We're going to build a six-axis collaborative arm with a soft suction gripper, 4,000 a year, sold through our dealers to labs, art schools and small workshops that handle odd, delicate things. The demo piece is a calligraphy brush: about 330 mm long and 65 g, with a beaded handle 21 mm over the beads and 15 mm in the waists. The arm has to pick it up by the handle, hold it at any angle and write with it, so it must feel the force at the tool. The pad gets inky and has to come off for washing.

The arm itself: 5 kg at the tool flange, gripper included, 850 mm reach, 180°/s on every axis, a full turn either way from zero, and repeatable to 0.05 mm. Keep it under 25 kg so one person can lift it onto a bench. IP54. If power fails it must hold its load and sag no more than 30 mm at full stretch, and an abrupt stop mustn't wreck a gearbox. Dealers should be able to swap a joint with hand tools.

It has to fit what customers own. The tool face is ISO 9409-1-50-4-M6, with an 8-pole M8 socket beside it giving 24 V, 0.6 A. Our stands have four M8 threads and two 8 mm dowels on a 132 mm circle; optical tables have M6 threads on a 25 mm grid. Our control cabinet supplies 48 V DC, at most 10 A, and an RS-485 pair. The ejector and valves stay by the table and give 0.7 bar below ambient through 6 mm hoses. We have lathes, mills and an assembly hall, and the usual suppliers for sheet metal, forgings, every kind of casting, plastics and rubber, extrusions, sintered parts, springs, stampings, circuit boards, coatings and catalogue parts.

# The design

**What each axis has to hold**

The shoulder sets the size of the arm. I take links of 425 and 392.2 mm, then 99.7 mm to the last axis and 99.6 mm to the tool face. The two wrist lengths can add up on the diagonal to 141 mm, so the load can lie 958 mm from the shoulder axis. It then asks 5 × 9.81 × 0.958 = 47 N m. I estimate the moving links at 14 kg with their centre 0.445 m out, which adds 61 N m. The shoulder needs 108 N m standing still.

The elbow needs about 46 N m in the same pose. The first wrist needs 5 × 9.81 × 0.141 = 6.9 N m, and about 8.5 N m with its own parts. The base carries no weight in twist, only acceleration.

**Two joint sizes**

One joint size throughout would be simplest. But the large gear and motor weigh 1.9 kg and the small ones 0.5 kg. Three large sets at the wrist would add 4.2 kg at about 0.85 m, or 35 N m, and take the shoulder to 143 N m. A third, middle size for the elbow would save some weight but needs its own gear, castings and boards. I use three large joints and three small ones.

Both have a strain wave gear of 101:1, chosen for its lack of backlash, with a crossed roller bearing built in.

| | Motor × 101 × 0.75 | Gear limit | Usable | Needed | Peak allowed |
|---|---|---|---|---|---|
| Large | 1.5 N m gives 113.6 | 140 | 113 N m | 108 | 150 |
| Small | 0.3 N m gives 22.7 | 14 | 14 N m | 8.5 | 28 |

At 180°/s the motors turn at 30 × 101 = 3,030 rpm. The gears are 110 and 70 mm across; with 3 mm of wall the housings become 116 and 76 mm.

**Links that pass beside each other**

With the links in one plane, the elbow would stop when they met. Instead the upper arm stands 137.8 mm to the side of the base axis and the forearm steps back 131.2 mm, which leaves 51 mm between the two tubes.

The upper tube is 86 mm across and bored to 81 mm at its ends. At 150 N m the stress there is about 11 MPa, before the keyway, so stiffness decides the diameter. Tubes are bonded onto turned flanges. One keyway along each tube takes the pins of both flanges and keeps the axes at its ends parallel.

**Inside a joint**

Gear, motor, brake and electronics sit in line round a hollow shaft. The rear rotor bearing is clamped and takes thrust both ways; the front one floats on a wave washer. Two shaft seals keep the gear's grease from the motor and brake.

A stationary liner would let the wires rub where the output turns, so the wire tube turns with the output. Its far end also carries the absolute encoder ring, which therefore reads the joint itself and not the motor. Two opposed heads read this ring, so a sideways shift of the board drops out of their mean.

**Catching the arm when power goes**

A friction brake strong enough to hold would have to be held open against a heavy spring all day. I use a pin that a small spring lifts between the eight teeth of a ring on the rotor. The solenoid only holds down 0.9 N.

The rotor can turn an eighth of a turn at most before a tooth meets the pin, which is 0.45° at the joint. With shoulder, elbow and wrist all at their worst, the tool drops (958 + 533 + 141) × 0.0078 = 13 mm before the teeth meet their pins. Four teeth would double this and the slip that follows, to some 62 mm where 30 are allowed.

A rigid catch would load the gear with the whole shock, so the ring slips between two linings. In the large joint that is 119 N × 0.35 × 2 × 18.65 mm = 1.55 N m, or 157 N m at the output; gear losses can raise it to about 210. The small one slips at about 27 N m.

**Seams a dealer can open**

Bolted flanges would stand out round every joint. Here a spigot enters a socket and radial countersunk screws hold it: ten M4 on the large seams. At 210 N m each carries 210 / 0.0525 / 10 = 400 N. A 3 mm pin sets the angle. A PTFE band covers the screws, and a stretched rubber ring over it presses a PTFE wear ring against the face opposite, which turns at six of the ten seams.

**Wires inside, air outside**

Power and data run through the wire tubes, tied on the axis at the board so that they twist and don't bend. The supply poles have two wires each, so every length bears the cabinet's 10 A.

The small tube's bore is 8 mm. Two 4 mm hoses side by side would fill it before the 3.2 mm wire bundle went in. The hoses therefore run outside, held at every link, with a separate loop at each joint.

**Holding a beaded brush**

One large suction cup leaks at every waist of the handle and loses its vacuum. I divide the pad into 37 hexagonal cells in very soft silicone, each drawing through its own 0.18 mm orifice. The brush covers 13. The 24 open ones leak through 0.6 mm² in all; with plain 2.5 mm throats it would be 118 mm², far more than a 4 mm hose can carry.

At an estimated 0.45 bar, 13 cells of 13.9 mm² pull with 8.1 N. The squeezed walls push back with an estimated 6.2 N. Round the pad lies a pouch of grains on the second vacuum line: it yields to the handle, then goes hard. The pad is clamped by six screws without glue to its backing plate, so it comes off to be washed.

Behind the tool face sits a six-axis force sensor. The face's dowel hole is blind, so a dowel can't bridge the sensor.

**How the pieces are made**

One large housing serves three joints, 12,000 a year, which suits die casting in A380. The three wrist housings and the elbow are cast too. Casting asks for draft, 0.5 mm of stock on machined faces, and rooms that slides can reach. The seats of gear, seal and front bearing are bored in one chucking. Caps are moulded in PC-ABS. Foot, flanges and tool parts are round and are turned from 6061-T6. Gears, motors, bearings, seals, solenoids, sensor and fittings are bought.

**Building and parting it**

Rotor, end plate and brake are built on the bench as a cartridge and lowered into the housing. The gear and output follow from the other end, then encoders and board. Joints go on from the base upward, each with its wires threaded before the seam closes; caps come last, then gripper and hoses. For service, the caps, hose ties and cable ties come off first; then the rubber rings, the PTFE bands under them, the seam screws and the plugs at the side ports (for the last joint, the one on the tool board) free a joint. The base joint's own plug must also come off its wires, since they end in the potted inlet. After its board has been off, a joint is zeroed again.

**Check against the brief**

- 5 kg: not shown. Standing still with the load's centre at the tool face, the shoulder needs 108 of 113 N m at full stretch. The margin is thin and rests on estimated link masses; a centre 100 mm ahead of the face takes 4 N m more. The links must be weighed; past 113 N m, the large motor must grow.
- 850 mm reach: met; with the tool pointing down it gets to 927 mm from the base axis.
- 180°/s: missed when the shoulder lifts at full load and stretch, otherwise to be tested with the motors on 48 V. Raising 5 kg with the shoulder alone takes 108 × 3.14 / 0.75 = 452 W before motor losses, which leaves too little of the cabinet's 480 W for these and the electronics; the elbow's 46 N m would add 193 W. The controller slows such moves. Question to the buyer: is that acceptable, or shall we offer a stronger supply than the cabinet, with inlet and wires to suit?
- A full turn either way: met in the joints, though the arm can meet itself or the table. A hand caught there could be crushed, so the drives stop and back away when a motor draws more current than its move accounts for. Before release the force of such a touch must be measured against ISO/TS 15066, which may cost speed near people. Near the ends some hose loops bend to an estimated 7 to 10 mm radius where 12 is usual, and will wear sooner: these loops must be lengthened or a softer hose found. The wires twist the full turn over as little as 185 mm, and their life is to be tested.
- Under 25 kg: met, 21.1 kg with base plate and gripper.
- Sag under 30 mm: may be missed, to be tested. After the first 13 mm the clutches slip while they stop the fall. Without the gears' friction, the shoulder's 108 × 0.0078 = 0.84 J against 157 − 108 = 49 N m takes 0.017 rad, or 16 mm more, and elbow and wrist add 2 mm: 31 mm in all. If gear losses raise the shoulder's 157 N m to 210, its slip takes 8 mm, and the sum is 23 mm. The solenoid's release time adds to either. When the supply or the bus fails, or a joint's two processors disagree, the drives therefore brake the motors with the current that the fall makes in them, which shortens it and slows a fast rotor until its pin can rise between the teeth. Whether the boards' charge lasts for this, and whether the pins then catch in time, also from full speed, is to be tested. As the sum alone passes 30 mm, the large rings need more teeth: ten would make it 25. Once caught, the load stays up while the linings' friction exceeds 0.24.
- Abrupt stops: the clutch slips when a brake catches; its friction scatter is to be tested. So is a collision with the brakes released, which the clutch can't ease. The gears' shock limit must still be had from the maker, and lie above the clutches' 210 and 36 N m and the torque of a rotor stopped by a collision.
- 0.05 mm repeatability and IP54: to be tested.
- Tool face, M8 socket, cabinet, 6 mm air hoses and table: met. The face has four M6 threads on 50 mm, the socket 8 poles for 24 V, 0.6 A, and the controller keeps to 10 A. The base plate's holes are 150 mm apart, six steps of the grid.
- Stand: met. The foot's four 8.5 mm holes and two for the dowels lie on 132 mm, and the air block stands on a flat bar that is screwed to the foot, 0.5 mm clear of whatever the foot stands on. On the base plate it would stay behind, since only tables need that.
- Force at the tool: the sensor is built in; its resolution is to be tested with the tool seal in place, which bridges it.
- Brush: to be tested. The net pull is only about 2 N, and the tip lies 177 mm from the pad's centre. Over the pad's 18 mm radius that resists some 0.2 N at the tip; if the hardened pouch doesn't bear the rest, the pad must grow. The filters sit behind the orifices, so dust can block them; washing must clear them.
- Washable pad: not met yet. The pouch's two holes, 3 and 4 mm, lie open when the pad is off, so two tapered rubber plugs must come in the box to keep the grains in; they aren't in the model.
- Joint swap with hand tools: met, though the base joint also needs a contact extractor, and every swapped joint is zeroed again.

design.py (build123d, millimetres) builds the pieces and their assembly, and ends with product, the parts list, where each made piece names the folder of its shop programs. Its other words: bodies: what moves as one, the first standing still; joins: how the copies of a body hold; joints: a tree, each at 0 in the pose drawn; stops: copies that meet at the end of a range; couples: gears, screws, belts and cables; springs: their two ends; cables: drawn only; order: each copy with the way it comes from, and how far; show: about six seconds of the product at work; stands: false if it is held, hung or bolted down; mounted: what a wall, door or bench holds; yearly: how many are made in a year; spec: the ratings, loads, sizes and flows of such a product; drives: what moves each axis; tools: tool points with their payload; unit: two parts of one bought reducer or screw; harnesses: wires and cables with their ends, holds and runs, cut to length. Part 1 of 4:

FILE: design.py
"""Six-axis collaborative arm, 5 kg and 850 mm, with a soft honeycomb suction gripper that holds a brush."""
import math
from functools import cache

from build123d import *


def sin(degrees):
    return math.sin(math.radians(degrees))


def cos(degrees):
    return math.cos(math.radians(degrees))


def tan(degrees):
    return math.tan(math.radians(degrees))


def polar(r, degrees):
    return r * cos(degrees), r * sin(degrees)


def angles(count, first=None):
    """Evenly spaced angles; half a step off the x axis unless the first is given."""
    return [(180 / count if first is None else first) + 360 * k / count for k in range(count)]


class Sizes:
    def __init__(self, **sizes):
        self.__dict__.update(sizes)


# ---------------------------------------------------------------- axes and pose
SHOULDER_HEIGHT = 162.5
SHOULDER_OFFSET = 137.8
UPPER_ARM = 425
ELBOW_OFFSET = 131.2
FOREARM = 392.2
WRIST_OFFSET = 126.7
WRIST_DROP = 99.7
TOOL_REACH = 99.6
YAW, LEAN, DIP, TOOL_YAW = 28, 13, 40, -1

# ---------------------------------------------------------------- general sizes
PITCH = {2: 0.4, 2.5: 0.45, 3: 0.5, 4: 0.7, 5: 0.8, 6: 1, 8: 1.25}
CLEAR = {2: 2.2, 2.5: 2.9, 3: 3.4, 4: 4.5, 6: 6.6, 8: 8.5}
LEAD = 0.5  # lead-in chamfer
EDGE = 0.3  # broken edge
ROOT = 0.4  # radius in a turned corner
SLIP = 0.02  # off the radius of a pilot
BOND = 0.08  # glue line
TIGHT = 0.015  # on the radius of a press fit
SNUG = 0.005  # on the radius of a light press fit, H7/m6
BEARING_FIT = 0.005  # on the radius of a journal, k5
CLOSE = 0.005  # off the radius of a pilot that centres the gear or a bearing, H6/h6
STOCK = 0.5  # machining stock on die castings
DRAFT = 1.2
GAP = 0.5  # between the two sides of a seam

# A seam: a pinned spigot in a notched socket, radial countersunk screws in a sunk band, a slide ring and a flat ring over them,
# and a wear ring that the flat ring presses on the seam's other side.
SLIDE_RING, FLAT_RING, RING_SLIT, SEAM_PLAY = 0.5, 1, 0.5, 0.06
WEAR_RING = 1
RUBBER = Sizes(thick=2, stretch=0.8, squeeze=0.4)  # the flat ring as moulded: smaller in radius and wider than its seat
KEY = Sizes(d=3, length=8, z=2.5, slot=3.05, notch=4.5, depth=1)  # dowel pins that clock seams, tubes and force sensor
LARGE_SEAM = Sizes(name="Large", r=58, band=11, screw_z=5.2, socket_r=52.5, hollow_r=46, screw=(4, 10), head=(8.4, 2.7), sunk=0.1, count=10)
ELBOW_SEAM = Sizes(name="Elbow", r=46, band=7.8, screw_z=3.6, socket_r=41.5, hollow_r=36, screw=(3, 8), head=(5.5, 1.65), sunk=0.1, count=8)
SMALL_SEAM = Sizes(name="Small", r=38, band=7.8, screw_z=3.6, socket_r=33.5, hollow_r=28, screw=(3, 8), head=(5.5, 1.65), sunk=0.1, count=6)
for s in (LARGE_SEAM, ELBOW_SEAM, SMALL_SEAM):
    s.band_r = s.r - SLIDE_RING - FLAT_RING
    s.collar_r, s.pin_r = s.socket_r + 1.2, s.band_r - 0.5
    s.depth = s.band + 1
    s.ring_width = s.band + GAP - WEAR_RING + RUBBER.squeeze
    s.slide_width = s.band + GAP - WEAR_RING - ROOT - 0.3

# ---------------------------------------------------------------- the two sizes of joint
# A joint's frame: z along its axis toward the cap, x along its side port, the origin where the two meet.
WALL = 3
POSTS = angles(4)  # standoffs that hold end plate, board and cap
STANDOFF, STANDOFF_AF, STANDOFF_STUD, POST_THREAD, POST_RIB = 16, 5, 8, 7, 6.6
BOARD = 1.6
END_PLATE, END_FLANGE, END_LIP = 9, 3, 5
# The ring that clamps the rotor's rear bearing to the end plate's lip. The bearing stands proud of its boss by the nip
RETAINER = Sizes(thick=2, rim=4, nip=0.15, screws=angles(4), screw=(2, 10), well=4.3)
WAVE = Sizes(fitted=1.5, drawn=1.7, waves=3)  # wave washers
BOARD_PIN = Sizes(length=28, turns=(150, 330), slot=1)  # dowels from the end plate into a hole and a slot of the board
SNAP_PLAY, SNAP_LAND = 0.1, 1.4  # of a snap ring in its groove, and the metal behind it
GASKET, GASKET_GAP = 2, 1.35
CAP_SEAT, CAP_BEAD, WELL_R = 2, 4, 3.5
LUG = Sizes(turns=angles(3), width=1.2, deep=2.2, enters=2.5, play=0.15, notch=2.8)  # ribs that centre a cap in its housing
STAR, STAR_TEETH, STAR_TOOTH = 1.5, 8, 5  # brake ring
# The brake's slip clutch, from the motor hub's face down: lining, brake ring, lining, keyed washer, wave spring, keyed washer, snap ring.
# Heights are above the end plate
CLUTCH = Sizes(face=8.2, lining=0.8, washer=0.8, flat=0.5, play=0.1)
STAR_Z = CLUTCH.face - CLUTCH.lining - STAR
CLUTCH.linings = (STAR_Z + STAR, STAR_Z - CLUTCH.lining)
CLUTCH.keyed = CLUTCH.linings[1] + 0.5
CLUTCH.spring_z = STAR_Z - CLUTCH.lining - CLUTCH.washer - WAVE.fitted
CLUTCH.washers = (CLUTCH.spring_z + WAVE.fitted, CLUTCH.spring_z - CLUTCH.washer)
# Released, the brake pin has travel to spare over the floor of its bush, so that the solenoid's plunger always seats and holds with its full force.
PIN = Sizes(play=0.04, bore=3.5, head_r=4, head=STAR_Z - 0.6, head_thick=2, stem_r=1.25, top=11, pocket=8, spare=0.5, vent=1.5, travel=2.4)
# 0.13 N/mm: 0.6 N with the brake set, ten times the weight of the large pin and its plunger, and 0.9 N released.
PIN_SPRING = Sizes(outer=3.2, wire=0.25, coils=12, free=13.5, fitted=6.5)
SOLENOID = Sizes(length=11, width=16, height=15, plunger_r=2.5, rod_r=1, screw_y=5.5)
RING_Z, RING, RING_WIDTH = 11, 2, 4.5  # encoder rings above the end plate
READER = (5, 5, 2.5)
TAIL = Sizes(pilot=-1.3, z=4.2, pitch=0.75, thread=4.4)  # the rotor shaft's end above the end plate: journal, then thread
# On the rotor shaft: foot of the pair of flats that keys the motor hub; the pair that it is held by; play of each flat in the hub
FLATS = Sizes(key=-END_LIP - 0.5, land=1, hold=5, play=0.1)
ROTOR_NUT = Sizes(z=-2.7, play=0.1, notch=3, notch_depth=1.5)
GUIDE = Sizes(z=5.5, width=4)  # the wire tube's ball bearing in the rotor nut
TUBE_END = Sizes(head=1, pitch=0.5, thread=4.4, nut=16.5)  # the wire tube's head, and its thread with the output hub
# A screwed bracket for a cable tie: its holes lie the reach behind its leg, and the tie lies in a waist
BRACKET = Sizes(thick=1, bend=1, width=6, height=13, reach=11.5, pitch=7, pad=(6, 13), tie=9.5, waist=(3, 4), corner=0.5, screw=(2, 5))
BRACKET.off_axis, BRACKET.off_cup = 1.8, 3
# The large drives' transistors lie on a gap pad, and this on a bridge that reaches over the brake ring from the end plate
TRANSISTOR = (6, 5, 0.75)
GAP_PAD = Sizes(free=1, fitted=0.8)
BRIDGE = Sizes(length=50, nose=23.5, foot=27.5, back=33.5, under=9, fillet=0.5, screw_x=14, screw=(3, 12), thread=8, well=(6, 3.3))
BRIDGE.height = STANDOFF - TRANSISTOR[2] - GAP_PAD.fitted

# Cap rows: centre along x, radius, height at the centre, tilt. Pillars: length, and the posts that they stand on.
LARGE = Sizes(
    name="Large", seam=LARGE_SEAM, r=58, blend=8, mouth=63.4, rim_z=35.5, slant=24,
    cap=[(0, 58, 38, 24), (1, 56.5, 46, 18), (2, 55, 54, 12), (3, 51.5, 61, 7.5), (3.5, 44, 65.5, 5.5), (4, 31, 67.5, 5), (4, 15, 68.3, 5)],
    cap_room=[(0, 55.5, 35, 24), (1, 54, 45, 18), (2, 52.5, 53, 12), (3, 49.3, 59.3, 7.5), (3.5, 43, 63, 5.5), (4, 31, 65, 5), (4, 15, 65.8, 5)],
    pillars=[(10, POSTS[1:3]), (STANDOFF, POSTS[::3])],
    gear_r=55, gear_len=34, race_len=23, brim_r=46, gear_pcr=51, gear_screw=(4, 30), count=12,  # size 25 hat gear
    spline_r=42.5, spline_len=10, spline_pcr=38.5, spline_screw=(4, 25), flex_r=32, flange=6,
    web=7, bearing=(25, 37, 7), inner_ring_r=14.4, stator_r=38, air_r=26.5, stack=22, turns=4, rotor_r=16,
    under_turns=1, over_turns=2, under_collar=1,  # room at the winding's ends, and between the shaft's collar and the front bearing
    shaft_bore=17.5, tube_r=7.5, tube_body_r=8, guide_r=10.5, post_r=44, star_r=27, output_ring_r=10, motor_ring_r=16.5,
    web_seal=(25, 40, 5), nose_seal=(22, 28, 4), tube_boss=6, bore_snap=Sizes(thick=1.5, wall=2.3, groove=0.5),
    flats=22, nut_r=13.8, preload=Sizes(bore=32, d=36.6, thick=0.5, free=2.7),  # 68 N on the rotor's bearings
    # The clutch's spring gives 119 N: with linings of friction 0.35 the brake slips at 157 N m, or 210 with the gear's losses.
    skirt_r=16, clutch=Sizes(bore=33, d=42, thick=0.5, free=2.9), hub_snap=Sizes(thick=1.5, wall=2.3, groove=0.4),
    # At full speed the brake ring strikes its pin with 0.27 J, 3.3 kN at most: 190 MPa in the bush's mouth, and 255 in its seat.
    bush=Sizes(bore_r=4, seat_r=6, r=7, top=PIN.head),
    eye_r=9.5, notch=18, dowel_r=33, fet_pitch=8, fet_row=27, sockets=[(0, -23), (29, 0), (0, 12)],  # on the board: wire tube, side port, motor
)
SMALL = Sizes(
    name="Small", seam=SMALL_SEAM, r=38, blend=7, mouth=46, rim_z=28, slant=17,
    cap=[(0, 38.3, 30.5, 17), (0.2, 37.6, 40, 11), (0.4, 36.7, 48, 6), (0.6, 34.5, 54, 3), (1, 29, 57, 2), (1, 20, 58, 2), (1, 10, 58.4, 2)],
    cap_room=[(0, 36.2, 28, 17), (0.2, 35.5, 39, 11), (0.4, 34.6, 47, 6), (0.6, 32.7, 52.5, 3), (1, 28, 55, 2), (1, 20, 55.9, 2), (1, 10, 56.3, 2)],
    pillars=[(STANDOFF, POSTS[1::2])],
    gear_r=35, gear_len=23.5, race_len=14, brim_r=28, gear_pcr=32, gear_screw=(3, 20), count=8,  # size 14 hat gear
    spline_r=25, spline_len=6, spline_pcr=22, spline_screw=(3, 16), flex_r=18, flange=4,
    web=6, bearing=(17, 26, 5), inner_ring_r=9.95, stator_r=25, air_r=15, stack=8, turns=3.5, rotor_r=11,
    under_turns=2, over_turns=1, under_collar=1.5,
    shaft_bore=11.5, tube_r=5, tube_body_r=5.4, guide_r=7.5, post_r=30, star_r=19, output_ring_r=7.5, motor_ring_r=14,
    web_seal=(17, 28, 5), nose_seal=(14, 20, 3), tube_boss=4.5, bore_snap=Sizes(thick=1, wall=1.75, groove=0.3),
    flats=15, nut_r=9.3, preload=Sizes(bore=22, d=25.6, thick=0.25, free=2.7),  # 20 N on the rotor's bearings
    # The clutch's spring gives 29 N: the brake slips at 27 N m, or 36 with the gear's losses.
    skirt_r=11, clutch=Sizes(bore=23, d=29, thick=0.25, free=2.9), hub_snap=Sizes(thick=1.2, wall=1.75, groove=0.3),
    # The brake ring strikes with 0.06 J, 1.6 kN at most: 590 MPa in the pin's shank, and 230 in the bush's seat.
    bush=Sizes(bore_r=2.5, seat_r=3.25, r=4.5, top=2.3),
    eye_r=7, notch=14, dowel_r=22, fet_pitch=4.8, fet_row=22, sockets=[(0, -22), (17, 0), (0, 16)],  # on the board: wire tube, side port, motor
)
for j in (LARGE, SMALL):
    j.gear_z = -j.mouth - GAP + j.flange  # output face of the gear
    j.seat_z = j.gear_z + j.gear_len  # where its brim lies on the web
    j.web_z = j.seat_z + j.web
    j.front_z = j.seat_z + 3  # front bearing, which floats in its bore on a wave washer
    j.snap_z = j.front_z - WAVE.fitted - j.bore_snap.thick  # the snap ring under that washer
    j.seal_z = j.snap_z - SNAP_LAND - j.web_seal[2]
    j.hub_z = j.front_z + j.bearing[2]
    j.stack_z = j.web_z + j.under_turns + j.turns
    j.deck_z = j.stack_z + j.stack + j.turns + j.over_turns + END_PLATE  # top of the end plate
    j.cup_z = j.deck_z - END_FLANGE
    j.rear_z = j.deck_z - END_LIP - j.bearing[2]  # rear bearing, which locates the rotor both ways
    j.boss = END_LIP + j.bearing[2] - RETAINER.nip  # depth of the end plate's boss
    j.board_z = j.deck_z + STANDOFF
    j.cap_posts = [turn for _, turns in j.pillars for turn in turns]
    j.cap_seats = [Rot(0, 0, turn) * Pos(j.post_r, 0, j.board_z + BOARD + length) for length, turns in j.pillars for turn in turns]  # where its bosses rest
    j.journal_r, j.bearing_r = j.bearing[0] / 2, j.bearing[1] / 2
    j.lip_r, j.retainer_r, j.retainer_pcr = j.bearing_r - 1.5, j.bearing_r + RETAINER.rim, j.bearing_r + RETAINER.rim / 2
    j.nose_r, j.tail_r, j.neck_r = j.journal_r - 1, j.journal_r - 0.5, j.tube_r + 1.5
    j.cam_len = j.spline_len + 3
    j.plate_r = j.post_r + 4
    j.cup_r = j.stator_r + WALL
    j.hold_z = j.gear_z + 1 + j.cam_len + FLATS.land
    j.clutch_r = j.clutch.d / 2
    j.pin_r = j.star_r + 2
    j.lead_r = j.stator_r - 2.5  # where the phase leads leave the winding
    j.tube_z = j.gear_z - j.flange - j.tube_boss - TUBE_END.head
    j.tube_seat_r = j.tube_body_r + 0.1
    # Two opposed heads read the output ring: a shift of board or ring adds at one what it takes at the other, and drops out of their mean.
    j.readers = [*[polar(j.output_ring_r + RING_WIDTH / 2, turn) for turn in (180, 0)], polar(j.motor_ring_r + RING_WIDTH / 2, 230)]
LEAD_SLOT = 9
TIE_SLOTS = Sizes(length=3.6, width=1.5, apart=5)  # in the tool board, for the cable tie that keeps the wires' twist off their plug
PANEL = Sizes(width=20, top=41, proud=0.6)  # raised panel on the back of the small cap
RIDGE = Sizes(r=1.5, proud=0.7)  # from each screw of the small cap down to its bead
NICHE = 18  # the large cap's screws lie in niches that run out through its side

# Housings: joint size, axis of the port to the gear's mouth, joint axis to the port's face.
WRIST_1_MOUTH = 54
LARGE_HOUSING = (LARGE, LARGE.mouth, SHOULDER_OFFSET - LARGE.mouth - GAP)
WRIST_3_HOUSING = (SMALL, SMALL.mouth, WRIST_DROP - SMALL.mouth - GAP)
WRIST_2_HOUSING = (SMALL, SMALL.mouth, WRIST_OFFSET - WRIST_1_MOUTH - GAP)
WRIST_1_HOUSING = (SMALL, WRIST_1_MOUTH, WRIST_3_HOUSING[2])

# ---------------------------------------------------------------- base
# The plate's corner holes suit the 25 mm grid of M6 threads of an optical table.
PLATE = Sizes(side=180, thick=12, corner=6, grid=150)
FOOT = Sizes(r=74.5, skirt=20, height=SHOULDER_HEIGHT - LARGE.mouth - GAP, room_r=51, pcr=66, bolts=angles(4), floor=22, bolt_z=14, bolt_well=14,
             recess_r=9.5, recess_at=68, flare=58, flank=33, dowels=(0, 180), dowel=(8, 16), dowel_depth=10, dowel_slot=2,
             cover_r=60, cover_sunk=3.5, cover=1.5, cover_pcr=55.5, cover_screws=angles(4, 20), inlet_z=24, inlet_at=68, inlet_well=30)  # cover and inlet
EARTH = Sizes(at=54.3, z=10, pocket=10, thread=8)  # the earth screw, in a pocket under the foot's cover
# Two angled M5 ways: the supply comes in at the top, and the hoses leave at the side by swivel elbows.
AIR_BLOCK = Sizes(at=(81, 39), size=(15, 46, 14), screw_y=18.5, pitch=14, outlet_z=8, thread=4.5, lean=45)
# The bar that carries the block on a flat of the foot, and so goes with it to a stand: height, lift above the foot's underside, near end
AIR_BAR = Sizes(height=8, lift=0.5, end=-12, screws=(8, -8), thread=11)
HOSE_ELBOW = Sizes(r=5, nut=3, axis=8, arm=15)

# ---------------------------------------------------------------- links
SLEEVE, TIE_MOUNT = 3.5, 4
UPPER_TUBE = Sizes(r=43, bore_r=40.5, drawn_r=39.95, flange=20, lap=22, key=0)
FORE_TUBE = Sizes(r=37.5, bore_r=35, drawn_r=34.45, flange=16, end=6, lap=20, key=90)
FLARE = Sizes(rim=2, blend=6)  # radii at the edge and the root of a tube's flare
# The elbow's sections fan out round its inner corner: angle, radius, distance of the centre from that corner.
ELBOW = Sizes(socket=ELBOW_OFFSET - LARGE.mouth - GAP, port=67.2, wall=3.5, flank=2,
              rows=[(0, 58, 59.4), (15, 56.8, 59.2), (30, 54.5, 59), (45, 51.8, 58.5), (60, 49.2, 57.5), (75, 47, 56.7), (90, 46, 56.3)])
UPPER_TUBE.length = UPPER_ARM - 2 * (LARGE_HOUSING[2] + UPPER_TUBE.flange)
FORE_TUBE.length = FOREARM - ELBOW.port - FORE_TUBE.flange - FORE_TUBE.end - WRIST_1_HOUSING[2]

# ---------------------------------------------------------------- tool end: z from its seam, negative toward the tool
TOOL = Sizes(r=37.5, length=46, room_r=32, floor=35, neck_r=19, face=TOOL_REACH - SMALL.mouth - GAP, socket_z=-14.5, socket_at=36.5, socket_angle=210,
             flat=18, flat_z=-17.5)
# Tool face to ISO 9409-1-50-4-M6.
FACE = Sizes(r=31.5, thick=8, pcr=25, screws=angles(4), recess_r=15.75, recess=6.2, dowel=(6, 14), dowel_depth=6.4, dowel_floor=7)
SOCKET_CAP = Sizes(r=5, low=3.5, floor=8, top=9.5)  # screwed over the tool socket, which this gripper doesn't use
SENSOR = Sizes(r=31, thick=10, rim_pcr=27, rim_screws=angles(6, 0), rim_thread=7, hub_r=18.5, hub_pcr=12, hub_screws=angles(4, 0), hub_thread=7.5,
               boss=4.5, boss_pcr=22, bosses=angles(3, 30), seat=3, spigot_r=7, spigot=2.5, pins=[polar(27, 90), polar(14.5, 45)], pin_hole=4.5)
TOOL_BOARD_R = 28
TOOL_SOCKETS = [(-12.5, 17), polar(2, TOOL.socket_angle)]  # on the board: bus, M8 socket
TOOL_PEGS = Sizes(d=1.7, ahead=8.4, apart=5)  # of the bus's Nano-Fit header
TOOL_TIE = (12, 17)
TOOL_PINS = ["AI0", "AI1", "DI1", "DI0", "+24V", "DO1", "DO0", "GND"]
TOOL_SEAL = Sizes(bore=35.5, cord=1.5, z=13, groove=2)

# ---------------------------------------------------------------- gripper: z forward from the tool face, x up
ADAPTER = Sizes(plate=8, neck_r=18, neck=19, spigot_r=15, spigot=8, bore_r=9.5, screws=(30, 150, 285))  # uneven, so that the head fits one way
BACKING = Sizes(r=33, boss=10, height=35, channels=(4.8, 9, 13.5), channel=2.5, channel_depth=2, pcr=30.2, screws=angles(6, 52), seat=9, bore=4.2, overrun=2)
HONEYCOMB = Sizes(r=18, height=20, cell=4, wall=0.8, rings=3, lip_r=28, cover=1, throat=2.5, plenum_r=16, shore_a=5)  # cells
FOIL = Sizes(r=27, thick=0.2, orifice=0.18)  # moulded into the honeycomb's floor
HONEYCOMB.lip = FOIL.thick + 2 * HONEYCOMB.cover
RIM = Sizes(r=26, proud=3, skin=1.2, lip=1.5)
RIM.height = HONEYCOMB.height - HONEYCOMB.lip + RIM.proud
RIM.mid = (RIM.r + HONEYCOMB.r) / 2
# The backing plate's M5 ports: direction, distance beside the axis, seat and height; radius and size of the way from there to the face.
# Those of the two hoses lie parallel
SUCTION = Sizes(turn=234, aside=15, seat=26, z=15.5, r=15, way=3)
JAM = Sizes(turn=SUCTION.turn, aside=SUCTION.aside, seat=SUCTION.seat, z=28, r=RIM.mid, way=3)
FILL = Sizes(turn=90, aside=0, seat=32.2, z=JAM.z, r=RIM.mid, way=4)
PORTS, HOSE_PORTS, RIM_PORTS = (SUCTION, JAM, FILL), (SUCTION, JAM), (JAM, FILL)
for p in PORTS:
    p.end = math.sqrt(p.r ** 2 - p.aside ** 2)
    p.at = Rot(0, 0, p.turn) * Pos(p.seat, -p.aside, p.z) * Rot(0, 90, 0)
    p.spot = polar(p.r, p.turn - math.degrees(math.atan2(p.aside, p.end)))
CLAMP = Sizes(height=9, recess=3)
FILTER = (6, 0.5)
FACE_WIRES, FACE_WIRE_PITCH = 9, 4
HOSE, HOSES, FITTING = 4, 8, 50
STRAP, TIE = Sizes(width=16, thick=1.2, crown=4), Sizes(width=3.6, thick=1.2, crown=12)
CLIP, WRIST_CLIP = Sizes(length=30, width=16, floor=1.2), Sizes(length=10, width=11)
HOSE_MOUNT = Sizes(r=8, pad=1.2, bridge=8, tunnel=(4, 1.6))
# The hoses' guide on the cap of wrist 3: the ends of its foot from the cap's crown, and the tabs that are bent up there, each with a waist for a tie
HOSE_GUIDE = Sizes(thick=1, bend=1, width=16, foot=(-5, 30), tabs=(14, 19), angle=45, waist=(8, 4), tip=3, corner=1)
BRUSH = Sizes(r=10.5, beads=13, bead=14.6, cap=26, ferrule=25, tuft=86, sunk=3.5)
BRUSH.foot = -4.5 * BRUSH.bead  # three beads lie in the honeycomb, and the rim lies in the waists beside them

UPRIGHT = (Align.CENTER, Align.CENTER, Align.MIN)
HANGING = (Align.CENTER, Align.CENTER, Align.MAX)
ALONG_X, FLIP = Rot(0, 90, 0), Rot(180, 0, 0)


# ================================================================ sketches and features
class Crown(tuple):
    """The middle of an arc in an outline."""


def corners(points):
    """The corners of an outline; a third number on a point is a chamfer there or, if negative, a radius."""
    out = []
    for before, point, after in zip([points[-1], *points], points, [*points[1:], points[0]]):
        if len(point) == 2:
            out.append(point)
            continue
        at, size = Vector(point[:2]), point[2]
        back, on = ((Vector(other[:2]) - at).normalized() for other in (before, after))
        half = back.get_angle(on) / 2
        leg = size if size > 0 else -size / tan(half)
        crown = at - (back + on).normalized() * size * (1 / sin(half) - 1)
        out += [tuple(at + back * leg)[:2], *[Crown((crown.X, crown.Y))] * (size < 0), tuple(at + on * leg)[:2]]
    return out


def section(points, plane=Plane.XZ):
    """The half section of a round piece from (radius, height) points."""
    loop = corners(points)
    with BuildSketch(plane) as sketch:
        with BuildLine():
            for a, b, c in zip(loop, loop[1:] + loop[:1], loop[2:] + loop[:2]):
                if isinstance(b, Crown):
                    ThreePointArc(a, tuple(b), c)
                elif not isinstance(a, Crown):
                    Line(a, b)
        make_face()
    return sketch.sketch


def turned(points):
    with BuildPart() as piece:
        revolve(section(points), Axis.Z)
    return piece.part


def ring(inner_r, outer_r, height):
    return turned([(inner_r, 0), (outer_r, 0), (outer_r, height), (inner_r, height)])


def circle_of(r, turns, z=0):
    return [Pos(*polar(r, turn), z) for turn in turns]


def radial(r, turn, z):
    """A place on a round wall, with its z pointing outward."""
    return Rot(0, 0, turn) * Pos(r, 0, z) * ALONG_X


def tilted(x, z, tilt):
    return Plane((x, 0, z), (cos(tilt), 0, sin(tilt)), (-sin(tilt), 0, cos(tilt)))


def flats(across, low, high):
    """What is milled off a round piece to leave two flats."""
    with BuildPart() as cut:
        with Locations((0, across / 2 + 2, low), (0, -across / 2 - 2, low)):
            Box(across, 4, high - low, align=UPRIGHT)
    return cut.part


def keyed_bore(r, across):
    """A bore with two flats."""
    with BuildSketch() as bore:
        Circle(r)
        Rectangle(3 * r, across, mode=Mode.INTERSECT)
    return bore.sketch


def gear_holes(j, z):
    """The screws of the gear's brim lie between the housing's ribs."""
    return circle_of(j.gear_pcr, angles(j.count, POSTS[0] + 180 / j.count), z)


def spline_holes(j, z):
    return circle_of(j.spline_pcr, angles(j.count), z)


def seam_screws(s):
    """Where a seam's screw heads lie; z = 0 is the socket's face."""
    return [radial(s.band_r - s.sunk, turn, -s.screw_z) for turn in angles(s.count)]


def countersunk_hole(s):
    """The hole for a seam screw, from the top of its head."""
    d, head = s.screw[0], s.head[1]
    r, top = CLEAR[d] / 2, s.sunk + 0.2
    return turned([(0, -5), (r, -5), (r, r - d / 2 - head), (d / 2 + head + top, top), (0, top)])


def socket_notch(s):
    """Takes the spigot's pin."""
    with BuildPart() as notch:
        with Locations((s.socket_r + 2, 0, 0)):
            Box(8, KEY.slot, 2 * KEY.notch)
    return notch.part


def socket_cut(s):
    """What is machined off a cast port: its face, its sunk band, its bore and its notch."""
    return turned([(0, -s.depth), (s.socket_r, -s.depth), (s.socket_r, 0, EDGE), (s.band_r, 0), (s.band_r, -s.band), (s.r + 2, -s.band), (s.r + 2, 2),
                   (0, 2)]) + socket_notch(s)


def seam_pin(s):
    """Where the outer end of a spigot's pin lies."""
    return radial(s.pin_r, 0, -KEY.z)


def tube_pin(tube, shoulder):
    """Where the outer end of a sleeve's pin lies, in the tube's keyway."""
    return radial(tube.bore_r + KEY.depth - 0.1, tube.key, shoulder + tube.lap - 5)


def spigot_outline(s):
    """From the inside of a spigot's tip round to the collar that the socket's face stops on."""
    return [(s.hollow_r, -s.band, EDGE), (s.socket_r - SEAM_PLAY, -s.band, LEAD), (s.socket_r - SEAM_PLAY, 0), (s.collar_r, 0)]


def with_spigot_holes(points, s, *pins):
    with BuildPart() as piece:
        revolve(section(points), Axis.Z)
        with Locations(*seam_screws(s)):
            Cylinder(s.screw[0] / 2, s.screw[1] + 1, align=HANGING, mode=Mode.SUBTRACT)
        with Locations(seam_pin(s), *pins):
            Cylinder(KEY.d / 2 - TIGHT, KEY.length + 3, align=HANGING, mode=Mode.SUBTRACT)
    return piece.part


# ================================================================ housings
@cache
def housing_skin(j, mouth, port):
    """Barrel and side port, blended, and cut off on the slant for the cap."""
    with BuildPart() as skin:
        Cylinder(j.r, 4 * j.r, rotation=(0, 0, 180))
        with Locations(ALONG_X):
            Cylinder(j.r - 0.3, port + 20, align=UPRIGHT)
        fillet([e for e in skin.edges() if e.geom_type not in (GeomType.LINE, GeomType.CIRCLE)], j.blend)
        split(bisect_by=tilted(0, j.rim_z, j.slant), keep=Keep.BOTTOM)
        split(bisect_by=Plane.XY.offset(-mouth - STOCK), keep=Keep.TOP)
        split(bisect_by=Plane.YZ.offset(port + STOCK), keep=Keep.BOTTOM)
        # The large stator cup and its pads rise through the slant into the cap, and carry the end plate all round
        if j is LARGE:
            with BuildSketch():
                Circle(j.post_r)
                with Locations(*circle_of(j.post_r, POSTS)):
                    Circle(POST_RIB / 2)
            extrude(amount=j.cup_z + STOCK)
    return skin.part


@cache
def gear_room(j, mouth):
    """The gear's room as cast, with a relief for the flexspline's diaphragm and a boss for the shaft seal"""
    r, low, seat, roof, seal_r = j.gear_r - 0.3, -mouth - STOCK - 1, j.seat_z - STOCK, j.seat_z + 1.5, j.web_seal[1] / 2
    floor = j.seal_z + j.web_seal[2] - STOCK
    return turned([(0, low), (r, low), (r - (seat - low) * tan(DRAFT), seat, 0.8), (j.brim_r, seat), (j.brim_r - 1.5, roof, -0.8), (seal_r + 2.4, roof, -0.8),
                   (seal_r + 2.1, j.seal_z), (seal_r - 0.3, j.seal_z), (seal_r - 0.6, floor), (j.bearing_r - 0.5, floor), (j.bearing_r - 0.7, roof), (0, roof)])


def wall_radius(j, z):
    """The inside of a housing's wall, under the cap."""
    return j.r - WALL - 0.9 + (z - j.web_z) * tan(DRAFT)


@cache
def motor_room(j):
    """The room under the cap as cast: bearing hub, stator cup, and four ribs with pads for the standoffs"""
    top, cup_top = j.r + 12, j.cup_z + STOCK
    cup_lean = (cup_top - j.web_z) * tan(DRAFT)
    half = section([
        (0, j.seat_z + 1.5), (j.bearing_r - 0.8, j.seat_z + 1.5),
        (j.bearing_r - 0.3, j.hub_z), (j.bearing_r + WALL, j.hub_z), (j.bearing_r + WALL + 0.3, j.web_z), (j.stator_r - 1.9, j.web_z),
        (j.stator_r - 1.5, j.stack_z + STOCK), (j.stator_r - 0.2 - cup_lean, j.stack_z + STOCK), (j.stator_r - 0.3, cup_top), (j.cup_r, cup_top),
        (j.cup_r + cup_lean, j.web_z), (wall_radius(j, j.web_z), j.web_z), (wall_radius(j, top), top), (0, top)])
    half = fillet(half.vertices().filter_by_position(Axis.Z, j.web_z - 0.1, j.web_z + 0.1), 0.8)
    rib_top = j.cup_z - 2
    with BuildPart() as room:
        revolve(half, Axis.Z)
        with BuildSketch(Plane.XY.offset(rib_top)):
            with PolarLocations((j.stator_r + 1 + j.r) / 2, len(POSTS), POSTS[0]):
                Rectangle(j.r - j.stator_r - 1, POST_RIB)
        extrude(amount=j.web_z - 1 - rib_top, taper=-DRAFT, mode=Mode.SUBTRACT)
        with Locations(*circle_of(j.post_r, POSTS, rib_top)):
            Cone(3.2, 3, cup_top - rib_top, align=UPRIGHT, mode=Mode.SUBTRACT)
    return room.part


@cache
def port_room(j, port):
    """The hollow of the side port as cast, and the window by which the wires reach it"""
    r, floor, end = j.seam.socket_r - 0.3, math.sqrt(j.r ** 2 - (j.seam.socket_r - 4.2) ** 2), port + STOCK + 1
    low, high = j.web_z + 4, j.seam.socket_r - 6
    barrel = turned([(0, -j.r), (j.r, -j.r), (j.r, j.r), (0, j.r)])
    with BuildPart() as room:
        with Locations(Pos(floor, 0, 0) * ALONG_X):
            Cone(r - (end - floor) * tan(2), r, end - floor, align=UPRIGHT)
        add(barrel, rotation=(0, 0, 180), mode=Mode.SUBTRACT)
        with BuildSketch(Plane.YZ.offset(j.r + 1)):
            with Locations((0, (low + high) / 2)):
                RectangleRounded(0.6 * j.r, high - low, 6)
        extrude(amount=-9, taper=3)
    return room.part


@cache
def housing_casting(j, mouth, port):
    skin, rooms = housing_skin(j, mouth, port), (gear_room(j, mouth), motor_room(j), port_room(j, port))
    with BuildPart() as casting:
        add(skin)
        for room in rooms:
            add(room, mode=Mode.SUBTRACT)
    return casting.part


def gear_seat(j, mouth):
    """From the mouth inward: a relieved bore, the gear's pilot, and the seat of its brim."""
    pilot = j.seat_z - j.race_len / 2
    return [(j.gear_r + 0.2 + 2 * LEAD, -mouth - LEAD), (j.gear_r + 0.2, -mouth + LEAD), (j.gear_r + 0.2, pilot - 1), (j.gear_r, pilot), (j.gear_r, j.seat_z),
            (j.brim_r - 2, j.seat_z)]


def web_bore(j):
    """The seats of shaft seal and front bearing, which are cut in one chucking with the gear's pilot."""
    r, floor = j.web_seal[1] / 2, j.seal_z + j.web_seal[2]
    return [(r + 2 * LEAD, j.seal_z - LEAD), (r, j.seal_z + LEAD), (r, floor), (j.bearing_r, floor), (j.bearing_r, j.hub_z + 1)]


def housing(j, mouth, port):
    casting = housing_casting(j, mouth, port)
    with BuildPart() as piece:
        add(casting)
        revolve(section([(j.r + 4, -mouth - 2), (j.r + 4, -mouth), (0, -mouth), (0, -mouth - 2)]), Axis.Z, mode=Mode.SUBTRACT)
        revolve(section([*gear_seat(j, mouth), (j.brim_r - 2, -mouth - LEAD)]), Axis.Z, mode=Mode.SUBTRACT)
        revolve(section([*web_bore(j), (0, j.hub_z + 1), (0, j.seal_z - LEAD)]), Axis.Z, mode=Mode.SUBTRACT)
        with Locations((0, 0, j.snap_z)):
            Cylinder(j.bearing_r + j.bore_snap.groove, j.bore_snap.thick + SNAP_PLAY, align=UPRIGHT, mode=Mode.SUBTRACT)
        revolve(section([(0, j.hub_z - 2 * LEAD), (j.bearing_r - LEAD, j.hub_z - 2 * LEAD), (j.bearing_r + 2 * LEAD, j.hub_z + LEAD),
                         (j.bearing_r + 2 * LEAD, j.stack_z), (j.stator_r, j.stack_z), (j.stator_r, j.cup_z, LEAD),
                         (j.post_r + 3.5, j.cup_z), (j.post_r + 3.5, j.cup_z + 2), (0, j.cup_z + 2)]), Axis.Z, mode=Mode.SUBTRACT)
        add(Pos(port, 0, 0) * ALONG_X * socket_cut(j.seam), mode=Mode.SUBTRACT)
        with Locations(*gear_holes(j, j.seat_z)):
            Cylinder(j.gear_screw[0] / 2, j.web + 2, align=UPRIGHT, mode=Mode.SUBTRACT)
        with Locations(*circle_of(j.post_r, POSTS, j.cup_z)):
            Cylinder(1.5, POST_THREAD, align=HANGING, mode=Mode.SUBTRACT)
        add([Pos(port, 0, 0) * ALONG_X * place * countersunk_hole(j.seam) for place in seam_screws(j.seam)], mode=Mode.SUBTRACT)
    return piece.part


def make_large_housing():
    return housing(*LARGE_HOUSING)


def make_wrist_1_housing():
    return housing(*WRIST_1_HOUSING)


def make_wrist_2_housing():
    return housing(*WRIST_2_HOUSING)


def make_wrist_3_housing():
    return housing(*WRIST_3_HOUSING)


# ================================================================ caps and seals
def oval(x, r, z, tilt):
    """A slanted section that is round as seen along the joint's axis."""
    with BuildSketch(tilted(x, z, tilt)) as sketch:
        Ellipse(r / cos(tilt), r)
    return sketch.sketch


def lofted(rows):
    """Twice the rows are rounded off by rows between them, so that the dome has no waves."""
    for _ in range(2):
        between = [[p + (q - p) * share for p, q in zip(a, b)] for a, b in zip(rows, rows[1:]) for share in (0.25, 0.75)]
        rows = [rows[0], *between, rows[-1]]
    with BuildPart() as body:
        loft([oval(*row) for row in rows])
    return body.part


def cap_rim(j):
    return tilted(0, j.rim_z + GASKET_GAP / cos(j.slant), j.slant)


def cap_ridge(j, turn):
    """Follows the cap's side, and runs out into the dome under the screw."""
    with BuildPart() as ridge:
        for (x, r, z, tilt), proud in zip(j.cap, (RIDGE.proud, RIDGE.proud, RIDGE.proud, -1)):
            u, v = polar(r + proud - RIDGE.r, turn)
            with BuildSketch(Plane.XY.offset(z + r * cos(turn) * tan(tilt))):
                with Locations((x + u, v)):
                    Circle(RIDGE.r)
        loft(ruled=True)
    return ridge.part


@cache
def cap_skin(j):
    rim = cap_rim(j).origin.Z
    bead = [(0, j.r + 1.6, rim, j.slant), (0, j.r + 1.5, rim + CAP_BEAD - 1, j.slant), (0, j.r - 1.5, rim + CAP_BEAD + 1, j.slant)]
    with BuildPart() as skin:
        add(lofted(j.cap))
        loft([oval(*row) for row in bead], ruled=True)
        if j is SMALL:
            foot = rim - j.r * tan(j.slant) + 1.5
            turn = math.degrees(PANEL.width / j.r)
            revolve(section([(j.r - 2, foot), (j.r + 0.4 + PANEL.proud, foot), (j.r - 1.1 + PANEL.proud, PANEL.top), (j.r - 3, PANEL.top + 1)],
                            Plane.XZ.rotated((0, 0, 180 - turn / 2))), Axis.Z, turn)
            add([cap_ridge(j, post) for post in j.cap_posts])
    return skin.part


def lug_tip(j, turn):
    """Radius and height of a lug's end, inside the housing's rim."""
    z = j.rim_z + (j.r - WALL) * cos(turn) * tan(j.slant) - LUG.enters
    return wall_radius(j, z) - LUG.play, z


def cap_rib(j, turn):
    r, z = lug_tip(j, turn)
    with BuildPart() as rib:
        with BuildSketch(Plane.XY.offset(z)):
            with PolarLocations(r - LUG.deep + 4, 1, turn):
                Rectangle(8, LUG.width)
        extrude(amount=45, taper=-0.6)
    return rib.part


def cap_lug(j, turn):
    """The end of a rib, which reaches past the gasket into the housing."""
    r, z = lug_tip(j, turn)
    with BuildPart() as lug:
        add(cap_rib(j, turn))
        revolve(section([(0, z), (r, z, 0.8), (r + 8 * tan(DRAFT), z + 8), (0, z + 8)]), Axis.Z, mode=Mode.INTERSECT)
        split(bisect_by=cap_rim(j), keep=Keep.BOTTOM)
    return lug.part


def cap_well(j, r):
    """A screw's well, or the boss round it, with its draft: round in the small cap, a niche in the large one."""
    with BuildPart() as well:
        with BuildSketch():
            if j is LARGE:
                with Locations((NICHE / 2, 0)):
                    SlotCenterToCenter(NICHE, 2 * r)
            else:
                Circle(r)
        extrude(amount=25, taper=-2)
    return well.part


@cache
def cap_room(j):
    """The inside of a cap, round its ribs and the bosses of its screws."""
    boss = cap_well(j, WELL_R + 1.8)
    with BuildPart() as room:
        add(lofted(j.cap_room))
        if j is SMALL:
            with BuildSketch(*j.cap_seats):
                Rectangle(16, 1.6, align=(Align.MIN, Align.CENTER))
            extrude(amount=25, taper=-1, mode=Mode.SUBTRACT)
        add([seat * boss for seat in j.cap_seats], mode=Mode.SUBTRACT)
        add([cap_rib(j, turn) for turn in LUG.turns], mode=Mode.SUBTRACT)
    return room.part


def cap_wells(j):
    """The sunk seats and holes of the cap's screws."""
    well = Pos(0, 0, CAP_SEAT) * cap_well(j, WELL_R) + ring(0, CLEAR[3] / 2, CAP_SEAT)
    return [seat * well for seat in j.cap_seats]


def cap(j):
    skin, room = cap_skin(j), cap_room(j)
    with BuildPart() as piece:
        add(skin)
        add(room, mode=Mode.SUBTRACT)
        add(cap_wells(j), mode=Mode.SUBTRACT)
        add([cap_lug(j, turn) for turn in LUG.turns])
    return piece.part


def make_large_cap():
    return cap(LARGE)


def make_small_cap():
    return cap(SMALL)


def gasket_radii(j):
    return j.r - WALL + 0.3, j.r + 0.7


def gasket(j):
    """Closed-cell EPDM, self-adhesive on the cap's side."""
    inner, outer = gasket_radii(j)
    with BuildPart() as piece:
        with BuildSketch():
            Ellipse(outer / cos(j.slant), outer)
            Ellipse(inner / cos(j.slant), inner, mode=Mode.SUBTRACT)
        extrude(amount=GASKET)
    return piece.part


def make_large_gasket():
    return gasket(LARGE)


def make_small_gasket():
    return gasket(SMALL)


def slide_ring(s):
    """A PTFE band, slit so that it opens over the port."""
    with BuildPart() as piece:
        with BuildSketch():
            Circle(s.band_r + SLIDE_RING)
            Circle(s.band_r, mode=Mode.SUBTRACT)
            with Locations((0, s.band_r)):
                Rectangle(RING_SLIT, 4, mode=Mode.SUBTRACT)
        extrude(amount=s.slide_width)
    return piece.part


def make_large_slide_ring():
    return slide_ring(LARGE_SEAM)


def make_elbow_slide_ring():
    return slide_ring(ELBOW_SEAM)


def make_small_slide_ring():
    return slide_ring(SMALL_SEAM)


def flat_ring(s, bore_r=None):
    """Drawn as moulded, into the slide ring that it is stretched over and the wear ring that it presses on."""
    r = s.band_r + SLIDE_RING - RUBBER.stretch
    return ring(r if bore_r is None else bore_r, r + RUBBER.thick, s.ring_width)


def make_large_flat_ring():
    return flat_ring(LARGE_SEAM)


def make_elbow_flat_ring():
    return flat_ring(ELBOW_SEAM)


def make_small_flat_ring():
    return flat_ring(SMALL_SEAM)


def wear_ring_radii(s):
    return s.band_r + 0.1, s.r


def wear_ring(s):
    return ring(*wear_ring_radii(s), WEAR_RING)


def make_large_wear_ring():
    return wear_ring(LARGE_SEAM)


def make_elbow_wear_ring():
    return wear_ring(ELBOW_SEAM)


def make_small_wear_ring():
    return wear_ring(SMALL_SEAM)


# ================================================================ made parts inside a joint
def output_flange_outline(j, longer=0):
    """z = 0 is the collar. The lip on top centres the circular spline; the boss holds the rotor's nose seal and the wire tube."""
    s, top, end = j.seam, longer + j.flange, longer - j.tube_boss
    seal_r, floor = j.nose_seal[1] / 2, top - j.nose_seal[2]
    return [*spigot_outline(s), (s.collar_r, top, EDGE), (j.spline_r + 2, top), (j.spline_r + 2, top + 2.5, EDGE), (j.spline_r, top + 2.5, EDGE), (j.spline_r, top),
            (seal_r, top, EDGE), (seal_r, floor), (j.tube_seat_r, floor), (j.tube_seat_r, end, 0.2), (s.hollow_r, end)]


def flange_pocket(j):
    """The radii of the pocket round the boss, in which the screws' heads lie."""
    return j.nose_seal[1] / 2 + 2.5, j.seam.hollow_r


def output_flange(j, longer=0):
    with BuildPart() as piece:
        add(with_spigot_holes(output_flange_outline(j, longer), j.seam))
        add(Pos(0, 0, longer - j.tube_boss) * ring(*flange_pocket(j), j.tube_boss), mode=Mode.SUBTRACT)
        with Locations(*spline_holes(j, longer)):
            Cylinder(CLEAR[j.spline_screw[0]] / 2, j.flange, align=UPRIGHT, mode=Mode.SUBTRACT)
    return piece.part


def make_large_output_flange():
    return output_flange(LARGE)


def make_small_output_flange():
    return output_flange(SMALL)


def make_long_output_flange():
    return output_flange(SMALL, WRIST_1_MOUTH - SMALL.mouth)


def wire_tube_outline(j):
    """In the joint's frame: head, press seat in the output flange, body, and the journal of its bearing, threaded at the end."""
    bore_r, seat_r, head_r = j.tube_r - 1, j.tube_seat_r + 0.02, math.ceil(j.tube_seat_r)
    neck, floor, shoulder, top = j.tube_z + TUBE_END.head, j.gear_z - j.nose_seal[2], j.deck_z + GUIDE.z, j.deck_z + TUBE_END.nut
    return [(bore_r, j.tube_z), (head_r, j.tube_z), (head_r, neck), (seat_r, neck), (seat_r, floor), (j.tube_body_r, floor + 0.5), (j.tube_body_r, shoulder),
            (j.tube_r - CLOSE, shoulder), (j.tube_r - CLOSE, top, EDGE), (bore_r, top)]


def make_large_wire_tube():
    return turned(wire_tube_outline(LARGE))


def make_small_wire_tube():
    return turned(wire_tube_outline(SMALL))


def make_wire_bush(j):
    """Its rounded mouth keeps the wires off the metal's edge at each end of the wire tube; the output hub passes over it."""
    r = j.tube_r - 1 - SLIP
    return turned([(r - 0.5, -0.7, -1), (r + 0.6, -0.7), (r + 0.6, 0), (r, 0), (r, 5, 0.2), (r - 0.5, 5)])


def shaft_outline(j):
    """In the joint's frame: seal track, wave generator seat, front journal, magnet seat, rear journal, and the threaded tail."""
    nose, tail, pilot, bore_r = j.gear_z + 1, j.deck_z + TAIL.z, j.deck_z + TAIL.pilot, j.shaft_bore / 2
    track_r, tip = j.nose_seal[0] / 2, j.gear_z - j.nose_seal[2] + 0.7
    journal, shoulder, collar = j.journal_r + BEARING_FIT, j.inner_ring_r - 0.2, j.hub_z + j.under_collar
    return [(bore_r, tip), (track_r, tip, LEAD), (track_r, nose - 0.8), (j.nose_r + TIGHT, nose), (j.nose_r + TIGHT, nose + j.cam_len),
            (journal, nose + j.cam_len, EDGE), (journal, j.hub_z),
            (shoulder, j.hub_z), (shoulder, collar), (j.rotor_r + 1.2, collar), (j.rotor_r + 1.2, j.stack_z), (j.rotor_r - SLIP, j.stack_z),
            (j.rotor_r - SLIP, j.stack_z + j.stack + 1, LEAD), (shoulder, j.stack_z + j.stack + 1), (shoulder, j.rear_z), (journal, j.rear_z),
            (journal, pilot, 0.2), (j.tail_r, pilot), (j.tail_r, tail, LEAD), (bore_r, tail)]


def shaft_flats(j):
    """From and to: the flats that key the motor hub, and those that the bench's slotted plate holds while the rotor nut is tightened."""
    return (j.deck_z + FLATS.key, j.deck_z + TAIL.z), (j.hold_z, j.hold_z + FLATS.hold)


def rotor_shaft(j):
    """The web's seal passes the lower flats on a fitting sleeve."""
    with BuildPart() as piece:
        revolve(section(shaft_outline(j)), Axis.Z)
        add([flats(j.flats - 2 * FLATS.play, low, high) for low, high in shaft_flats(j)], mode=Mode.SUBTRACT)
    return piece.part


def make_large_rotor_shaft():
    return rotor_shaft(LARGE)


def make_small_rotor_shaft():
    return rotor_shaft(SMALL)


def end_plate_outline(j):
    return [(j.bearing_r, -j.boss, EDGE), (j.retainer_r, -j.boss, EDGE), (j.retainer_r, -END_PLATE), (j.stator_r - CLOSE, -END_PLATE, LEAD),
            (j.stator_r - CLOSE, -END_FLANGE), (j.plate_r, -END_FLANGE, EDGE), (j.plate_r, 0, EDGE), (j.lip_r, 0, EDGE), (j.lip_r, -END_LIP), (j.bearing_r, -END_LIP)]


def retainer_sunk(j):
    """How deep the heads of the retainer's screws lie in the end plate."""
    return END_LIP + j.bearing[2] + RETAINER.thick - RETAINER.screw[1]


def bridge_screws(z):
    return [Pos(x, (BRIDGE.foot + BRIDGE.back) / 2, z) for x in (BRIDGE.screw_x, -BRIDGE.screw_x)]


def bracket_holes(z=0):
    return [Pos(-BRACKET.reach, y, z) for y in (BRACKET.pitch / 2, -BRACKET.pitch / 2)]


def cup_bracket(j):
    """Where a tie bracket lies on the end plate, its leg hanging before the side port's window."""
    return Pos(j.cup_r + BRACKET.off_cup, 0, j.deck_z + BRACKET.thick) * FLIP

def board_bracket(j):
    """Where a tie bracket stands on the board, its leg beside the joint's axis."""
    return Pos(0, -BRACKET.off_axis, j.board_z + BOARD) * Rot(0, 0, 90)


def bracket_threads(j):
    return [Pos(j.cup_r + BRACKET.off_cup, 0) * hole for hole in bracket_holes()]


def end_plate(j):
    """Carries rear bearing, brake bush, board pins and a tie bracket; a flat lets the bus wires by, and a slot the phase leads."""
    with BuildPart() as piece:
        revolve(section(end_plate_outline(j)), Axis.Z)
        with BuildSketch():
            with Locations(*circle_of(j.post_r, POSTS)):
                Circle(CLEAR[3] / 2)
            with Locations(*circle_of(j.dowel_r, BOARD_PIN.turns)):
                Circle(KEY.d / 2 - TIGHT)
            with Locations((-j.pin_r, 0)):
                Circle(j.bush.seat_r)
            with Locations((j.cup_r - 1, 0)):
                Rectangle(j.r, 2 * j.r, align=(Align.MIN, Align.CENTER))
            with Locations((0, j.lead_r + 15)):
                SlotCenterToCenter(30, LEAD_SLOT, rotation=90)
        extrude(amount=-j.boss, mode=Mode.SUBTRACT)
        with Locations(*circle_of(j.retainer_pcr, RETAINER.screws)):
            CounterBoreHole(CLEAR[2] / 2, RETAINER.well / 2, retainer_sunk(j))
        with Locations(*bracket_threads(j)):
            Hole(BRACKET.screw[0] / 2, BRACKET.screw[1])
        if j is LARGE:
            with Locations(*[place * FLIP for place in bridge_screws(-END_PLATE)]):
                CounterBoreHole(CLEAR[3] / 2, BRIDGE.well[0] / 2, BRIDGE.well[1])
    return piece.part


def make_large_end_plate():
    return end_plate(LARGE)


def make_small_end_plate():
    return end_plate(SMALL)


def bearing_retainer(j):
    """Austenitic, since it lies close over the magnets."""
    with BuildPart() as piece:
        with BuildSketch():
            Circle(j.retainer_r)
            Circle(j.lip_r, mode=Mode.SUBTRACT)
            with Locations(*circle_of(j.retainer_pcr, RETAINER.screws)):
                Circle(RETAINER.screw[0] / 2, mode=Mode.SUBTRACT)
        extrude(amount=RETAINER.thick)
    return piece.part


def make_large_bearing_retainer():
    return bearing_retainer(LARGE)


def make_small_bearing_retainer():
    return bearing_retainer(SMALL)


def bridge_section():
    b = BRIDGE
    return [(b.foot, 0, -b.fillet), (b.back, 0, -b.fillet), (b.back, b.height, -b.fillet), (b.nose, b.height, -b.fillet), (b.nose, b.under, -b.fillet),
            (b.foot, b.under, -b.fillet)]


def make_heat_bridge():
    """With its gap pad, 2.5 K/W from the transistors, and the board's planes under them, to the end plate."""
    with BuildPart() as piece:
        extrude(section(bridge_section(), Plane.YZ), BRIDGE.length / 2, both=True)
        with Locations(*bridge_screws(0)):
            Cylinder(BRIDGE.screw[0] / 2, BRIDGE.thread, align=UPRIGHT, mode=Mode.SUBTRACT)
    return piece.part


def bracket_foot():
    """The flat of a tie bracket from its pad to its bend."""
    b = BRACKET
    end, neck, bend = -b.reach - b.pad[0] / 2, -b.reach + b.pad[0] / 2, -b.thick - b.bend
    half = [(end, -b.pad[1] / 2, -b.corner), (neck, -b.pad[1] / 2, -b.corner), (neck, -b.width / 2, -b.corner), (bend, -b.width / 2)]
    return half + [(x, -y, *radius) for x, y, *radius in reversed(half)]


def bracket_leg():
    """The flat of its leg from the bend upward, as heights and widths."""
    b = BRACKET
    low, high, waist = b.tie - b.waist[0] / 2, b.tie + b.waist[0] / 2, b.waist[1] / 2
    half = [(b.thick + b.bend, -b.width / 2), (low - b.corner, -b.width / 2, -b.corner), (low, -waist, -b.corner), (high, -waist, -b.corner),
            (high + b.corner, -b.width / 2, -b.corner), (b.height, -b.width / 2, -b.corner)]
    return half + [(z, -y, *radius) for z, y, *radius in reversed(half)]


def make_tie_bracket():
    """The wires lie along the outside of its leg, x = 0."""
    b = BRACKET
    outer = b.thick + b.bend
    with BuildPart() as piece:
        extrude(section(bracket_foot(), Plane.XY), b.thick)
        revolve(piece.faces().sort_by(Axis.X)[-1], Axis((-outer, 0, outer), (0, -1, 0)), 90)
        extrude(section(bracket_leg(), Plane.ZY), b.thick)
        with Locations(*bracket_holes(b.thick)):
            Hole(CLEAR[b.screw[0]] / 2)
    return piece.part


def brake_ring(j):
    with BuildPart() as piece:
        with BuildSketch() as outline:
            Circle(j.star_r - 4)
            with PolarLocations(j.star_r - 3.2, STAR_TEETH, 180 / STAR_TEETH):
                Rectangle(6, STAR_TOOTH)
            fillet([v for v in outline.vertices() if abs(v.Y) > 1], 1)
            Circle(j.skirt_r + CLUTCH.play, mode=Mode.SUBTRACT)
        extrude(amount=STAR)
    return piece.part


def make_large_brake_ring():
    return brake_ring(LARGE)


def make_small_brake_ring():
    return brake_ring(SMALL)


def clutch_washer(j):
    """Two flats key it to the motor hub, so that only the linings slip."""
    bore = keyed_bore(j.skirt_r + CLUTCH.play, hub_flats(j) + CLUTCH.play)
    with BuildPart() as piece:
        with BuildSketch():
            Circle(j.clutch_r)
            add(bore, mode=Mode.SUBTRACT)
        extrude(amount=CLUTCH.washer)
    return piece.part


def make_large_clutch_washer():
    return clutch_washer(LARGE)


def make_small_clutch_washer():
    return clutch_washer(SMALL)


def brake_bush_outline(j):
    """z = 0 is the top of the end plate, through which it is pressed."""
    b = j.bush
    return [(0, -END_PLATE), (b.seat_r + TIGHT, -END_PLATE, EDGE), (b.seat_r + TIGHT, 0), (b.r, 0), (b.r, b.top, EDGE), (b.bore_r, b.top),
            (b.bore_r, -PIN.pocket), (0, -PIN.pocket)]


def brake_bush(j):
    """A steel cup that guides the brake pin up to the brake ring; its floor seats the spring, and is vented."""
    with BuildPart() as piece:
        revolve(section(brake_bush_outline(j)), Axis.Z)
        Hole(PIN.vent / 2)
    return piece.part


def make_large_brake_bush():
    return brake_bush(LARGE)


def make_small_brake_bush():
    return brake_bush(SMALL)


def brake_pin_outline(j):
    """Released; z = 0 is the top of the end plate. When it is set, the spring's bore is still inside the bush. The thin pin has a head."""
    r, foot, floor, neck = j.bush.bore_r - PIN.play, PIN.spare - PIN.pocket, PIN_SPRING.fitted - PIN.pocket, PIN.head - PIN.head_thick
    head = [(r, PIN.head, EDGE)] if j is LARGE else [(r, neck, -LEAD), (PIN.head_r, neck), (PIN.head_r, PIN.head, EDGE)]
    return [(PIN.bore / 2, foot), (r, foot, 0.2), *head, (PIN.stem_r, PIN.head, -LEAD), (PIN.stem_r, PIN.top, EDGE), (0, PIN.top), (0, floor),
            (PIN.bore / 2, floor)]


def make_large_brake_pin():
    return turned(brake_pin_outline(LARGE))


def make_small_brake_pin():
    return turned(brake_pin_outline(SMALL))


def make_brake_spring():
    """The coil is drawn as its envelope"""
    return ring(PIN_SPRING.outer / 2 - PIN_SPRING.wire, PIN_SPRING.outer / 2, PIN_SPRING.fitted)


def motor_hub_outline(j):
    """z = 0 is the top of the end plate. Inside: the bore as it is before broaching, and the room of the rotor nut."""
    r, rim_r, room_r, nose_r, floor = j.motor_ring_r, j.motor_ring_r + RING_WIDTH, j.nut_r + ROTOR_NUT.play, j.inner_ring_r - 0.3, GUIDE.z + GUIDE.width
    return [(j.flats / 2, -END_LIP, EDGE), (nose_r, -END_LIP), (j.skirt_r, 1.5 - END_LIP), (j.skirt_r, CLUTCH.face), (rim_r, CLUTCH.face, 0.2), (rim_r, RING_Z, 0.2),
            (r - SLIP, RING_Z), (r - SLIP, RING_Z + RING, EDGE), (r - 1.2, RING_Z + RING), (r - 1.2, floor), (room_r, floor, EDGE), (room_r, ROTOR_NUT.z),
            (j.flats / 2, ROTOR_NUT.z)]


def hub_groove(j):
    """The snap ring's groove in the motor hub: root radius, lower edge and width."""
    return j.skirt_r - j.hub_snap.groove, CLUTCH.washers[1] - j.hub_snap.thick, j.hub_snap.thick + SNAP_PLAY


def hub_flats(j):
    """Across the flats that key the clutch's washers."""
    return 2 * (j.skirt_r - CLUTCH.flat)


def hub_bore(j):
    return keyed_bore(j.journal_r + SLIP, j.flats)


def motor_hub(j):
    """Carries clutch and encoder ring. The rotor shaft's journal centres it, and the shaft's two flats take the brake's torque."""
    (root_r, low, width), bore = hub_groove(j), hub_bore(j)
    with BuildPart() as piece:
        revolve(section(motor_hub_outline(j)), Axis.Z)
        extrude(bore, -END_LIP, mode=Mode.SUBTRACT)
        add(Pos(0, 0, low) * ring(root_r, j.clutch_r, width), mode=Mode.SUBTRACT)
        add(flats(hub_flats(j), -END_LIP, CLUTCH.keyed), mode=Mode.SUBTRACT)
    return piece.part


def make_large_motor_hub():
    return motor_hub(LARGE)


def make_small_motor_hub():
    return motor_hub(SMALL)


def rotor_nut_outline(j):
    """z = 0 is the top of the end plate. Inside: a pilot on the rotor's journal, the thread, and the seat of the wire tube's bearing."""
    pilot_r, top = j.journal_r + 3 * CLOSE, GUIDE.z + GUIDE.width
    return [(pilot_r, ROTOR_NUT.z, 0.2), (j.nut_r, ROTOR_NUT.z, 0.2), (j.nut_r, top, EDGE), (j.guide_r + CLOSE, top, EDGE), (j.guide_r + CLOSE, GUIDE.z),
            (j.tail_r, GUIDE.z), (j.tail_r, 0), (pilot_r, 0)]


def rotor_nut(j):
    """Clamps motor hub and rear bearing to the shaft's shoulder: 20 N m (the small one 8) by a four-lug socket, with threadlocker.
    The hub under it can't turn on the shaft, so no torque reaches it."""
    with BuildPart() as piece:
        revolve(section(rotor_nut_outline(j)), Axis.Z)
        with Locations((0, 0, GUIDE.z + GUIDE.width)), PolarLocations(j.nut_r, 4):
            Box(j.nut_r, ROTOR_NUT.notch, ROTOR_NUT.notch_depth, align=HANGING, mode=Mode.SUBTRACT)
    return piece.part


def make_large_rotor_nut():
    return rotor_nut(LARGE)


def make_small_rotor_nut():
    return rotor_nut(SMALL)


def output_hub_outline(j):
    """z = 0 is the top of the end plate. Inside: a pilot on the wire tube's journal, then the thread."""
    r, foot, top = j.output_ring_r, GUIDE.z + GUIDE.width, RING_Z + RING
    return [(j.tube_r + CLOSE, foot, 0.2), (j.tube_r + 0.8, foot), (j.tube_r + 0.8, RING_Z - 1), (r + 2, RING_Z - 1), (r + 2, RING_Z), (r - SLIP, RING_Z),
            (r - SLIP, top, EDGE), (j.neck_r, top), (j.neck_r, TUBE_END.nut, EDGE), (j.tube_r, TUBE_END.nut), (j.tube_r, top), (j.tube_r + CLOSE, top)]


def output_hub(j):
    """A nut that clamps the tube's bearing to its shoulder, which sets the height of the encoder ring. With it off, the output flange draws out."""
    with BuildPart() as piece:
        revolve(section(output_hub_outline(j)), Axis.Z)
        add(flats(2 * j.neck_r - 1, RING_Z + RING + 0.5, TUBE_END.nut), mode=Mode.SUBTRACT)
    return piece.part


def make_large_output_hub():
    return output_hub(LARGE)


def make_small_output_hub():
    return output_hub(SMALL)
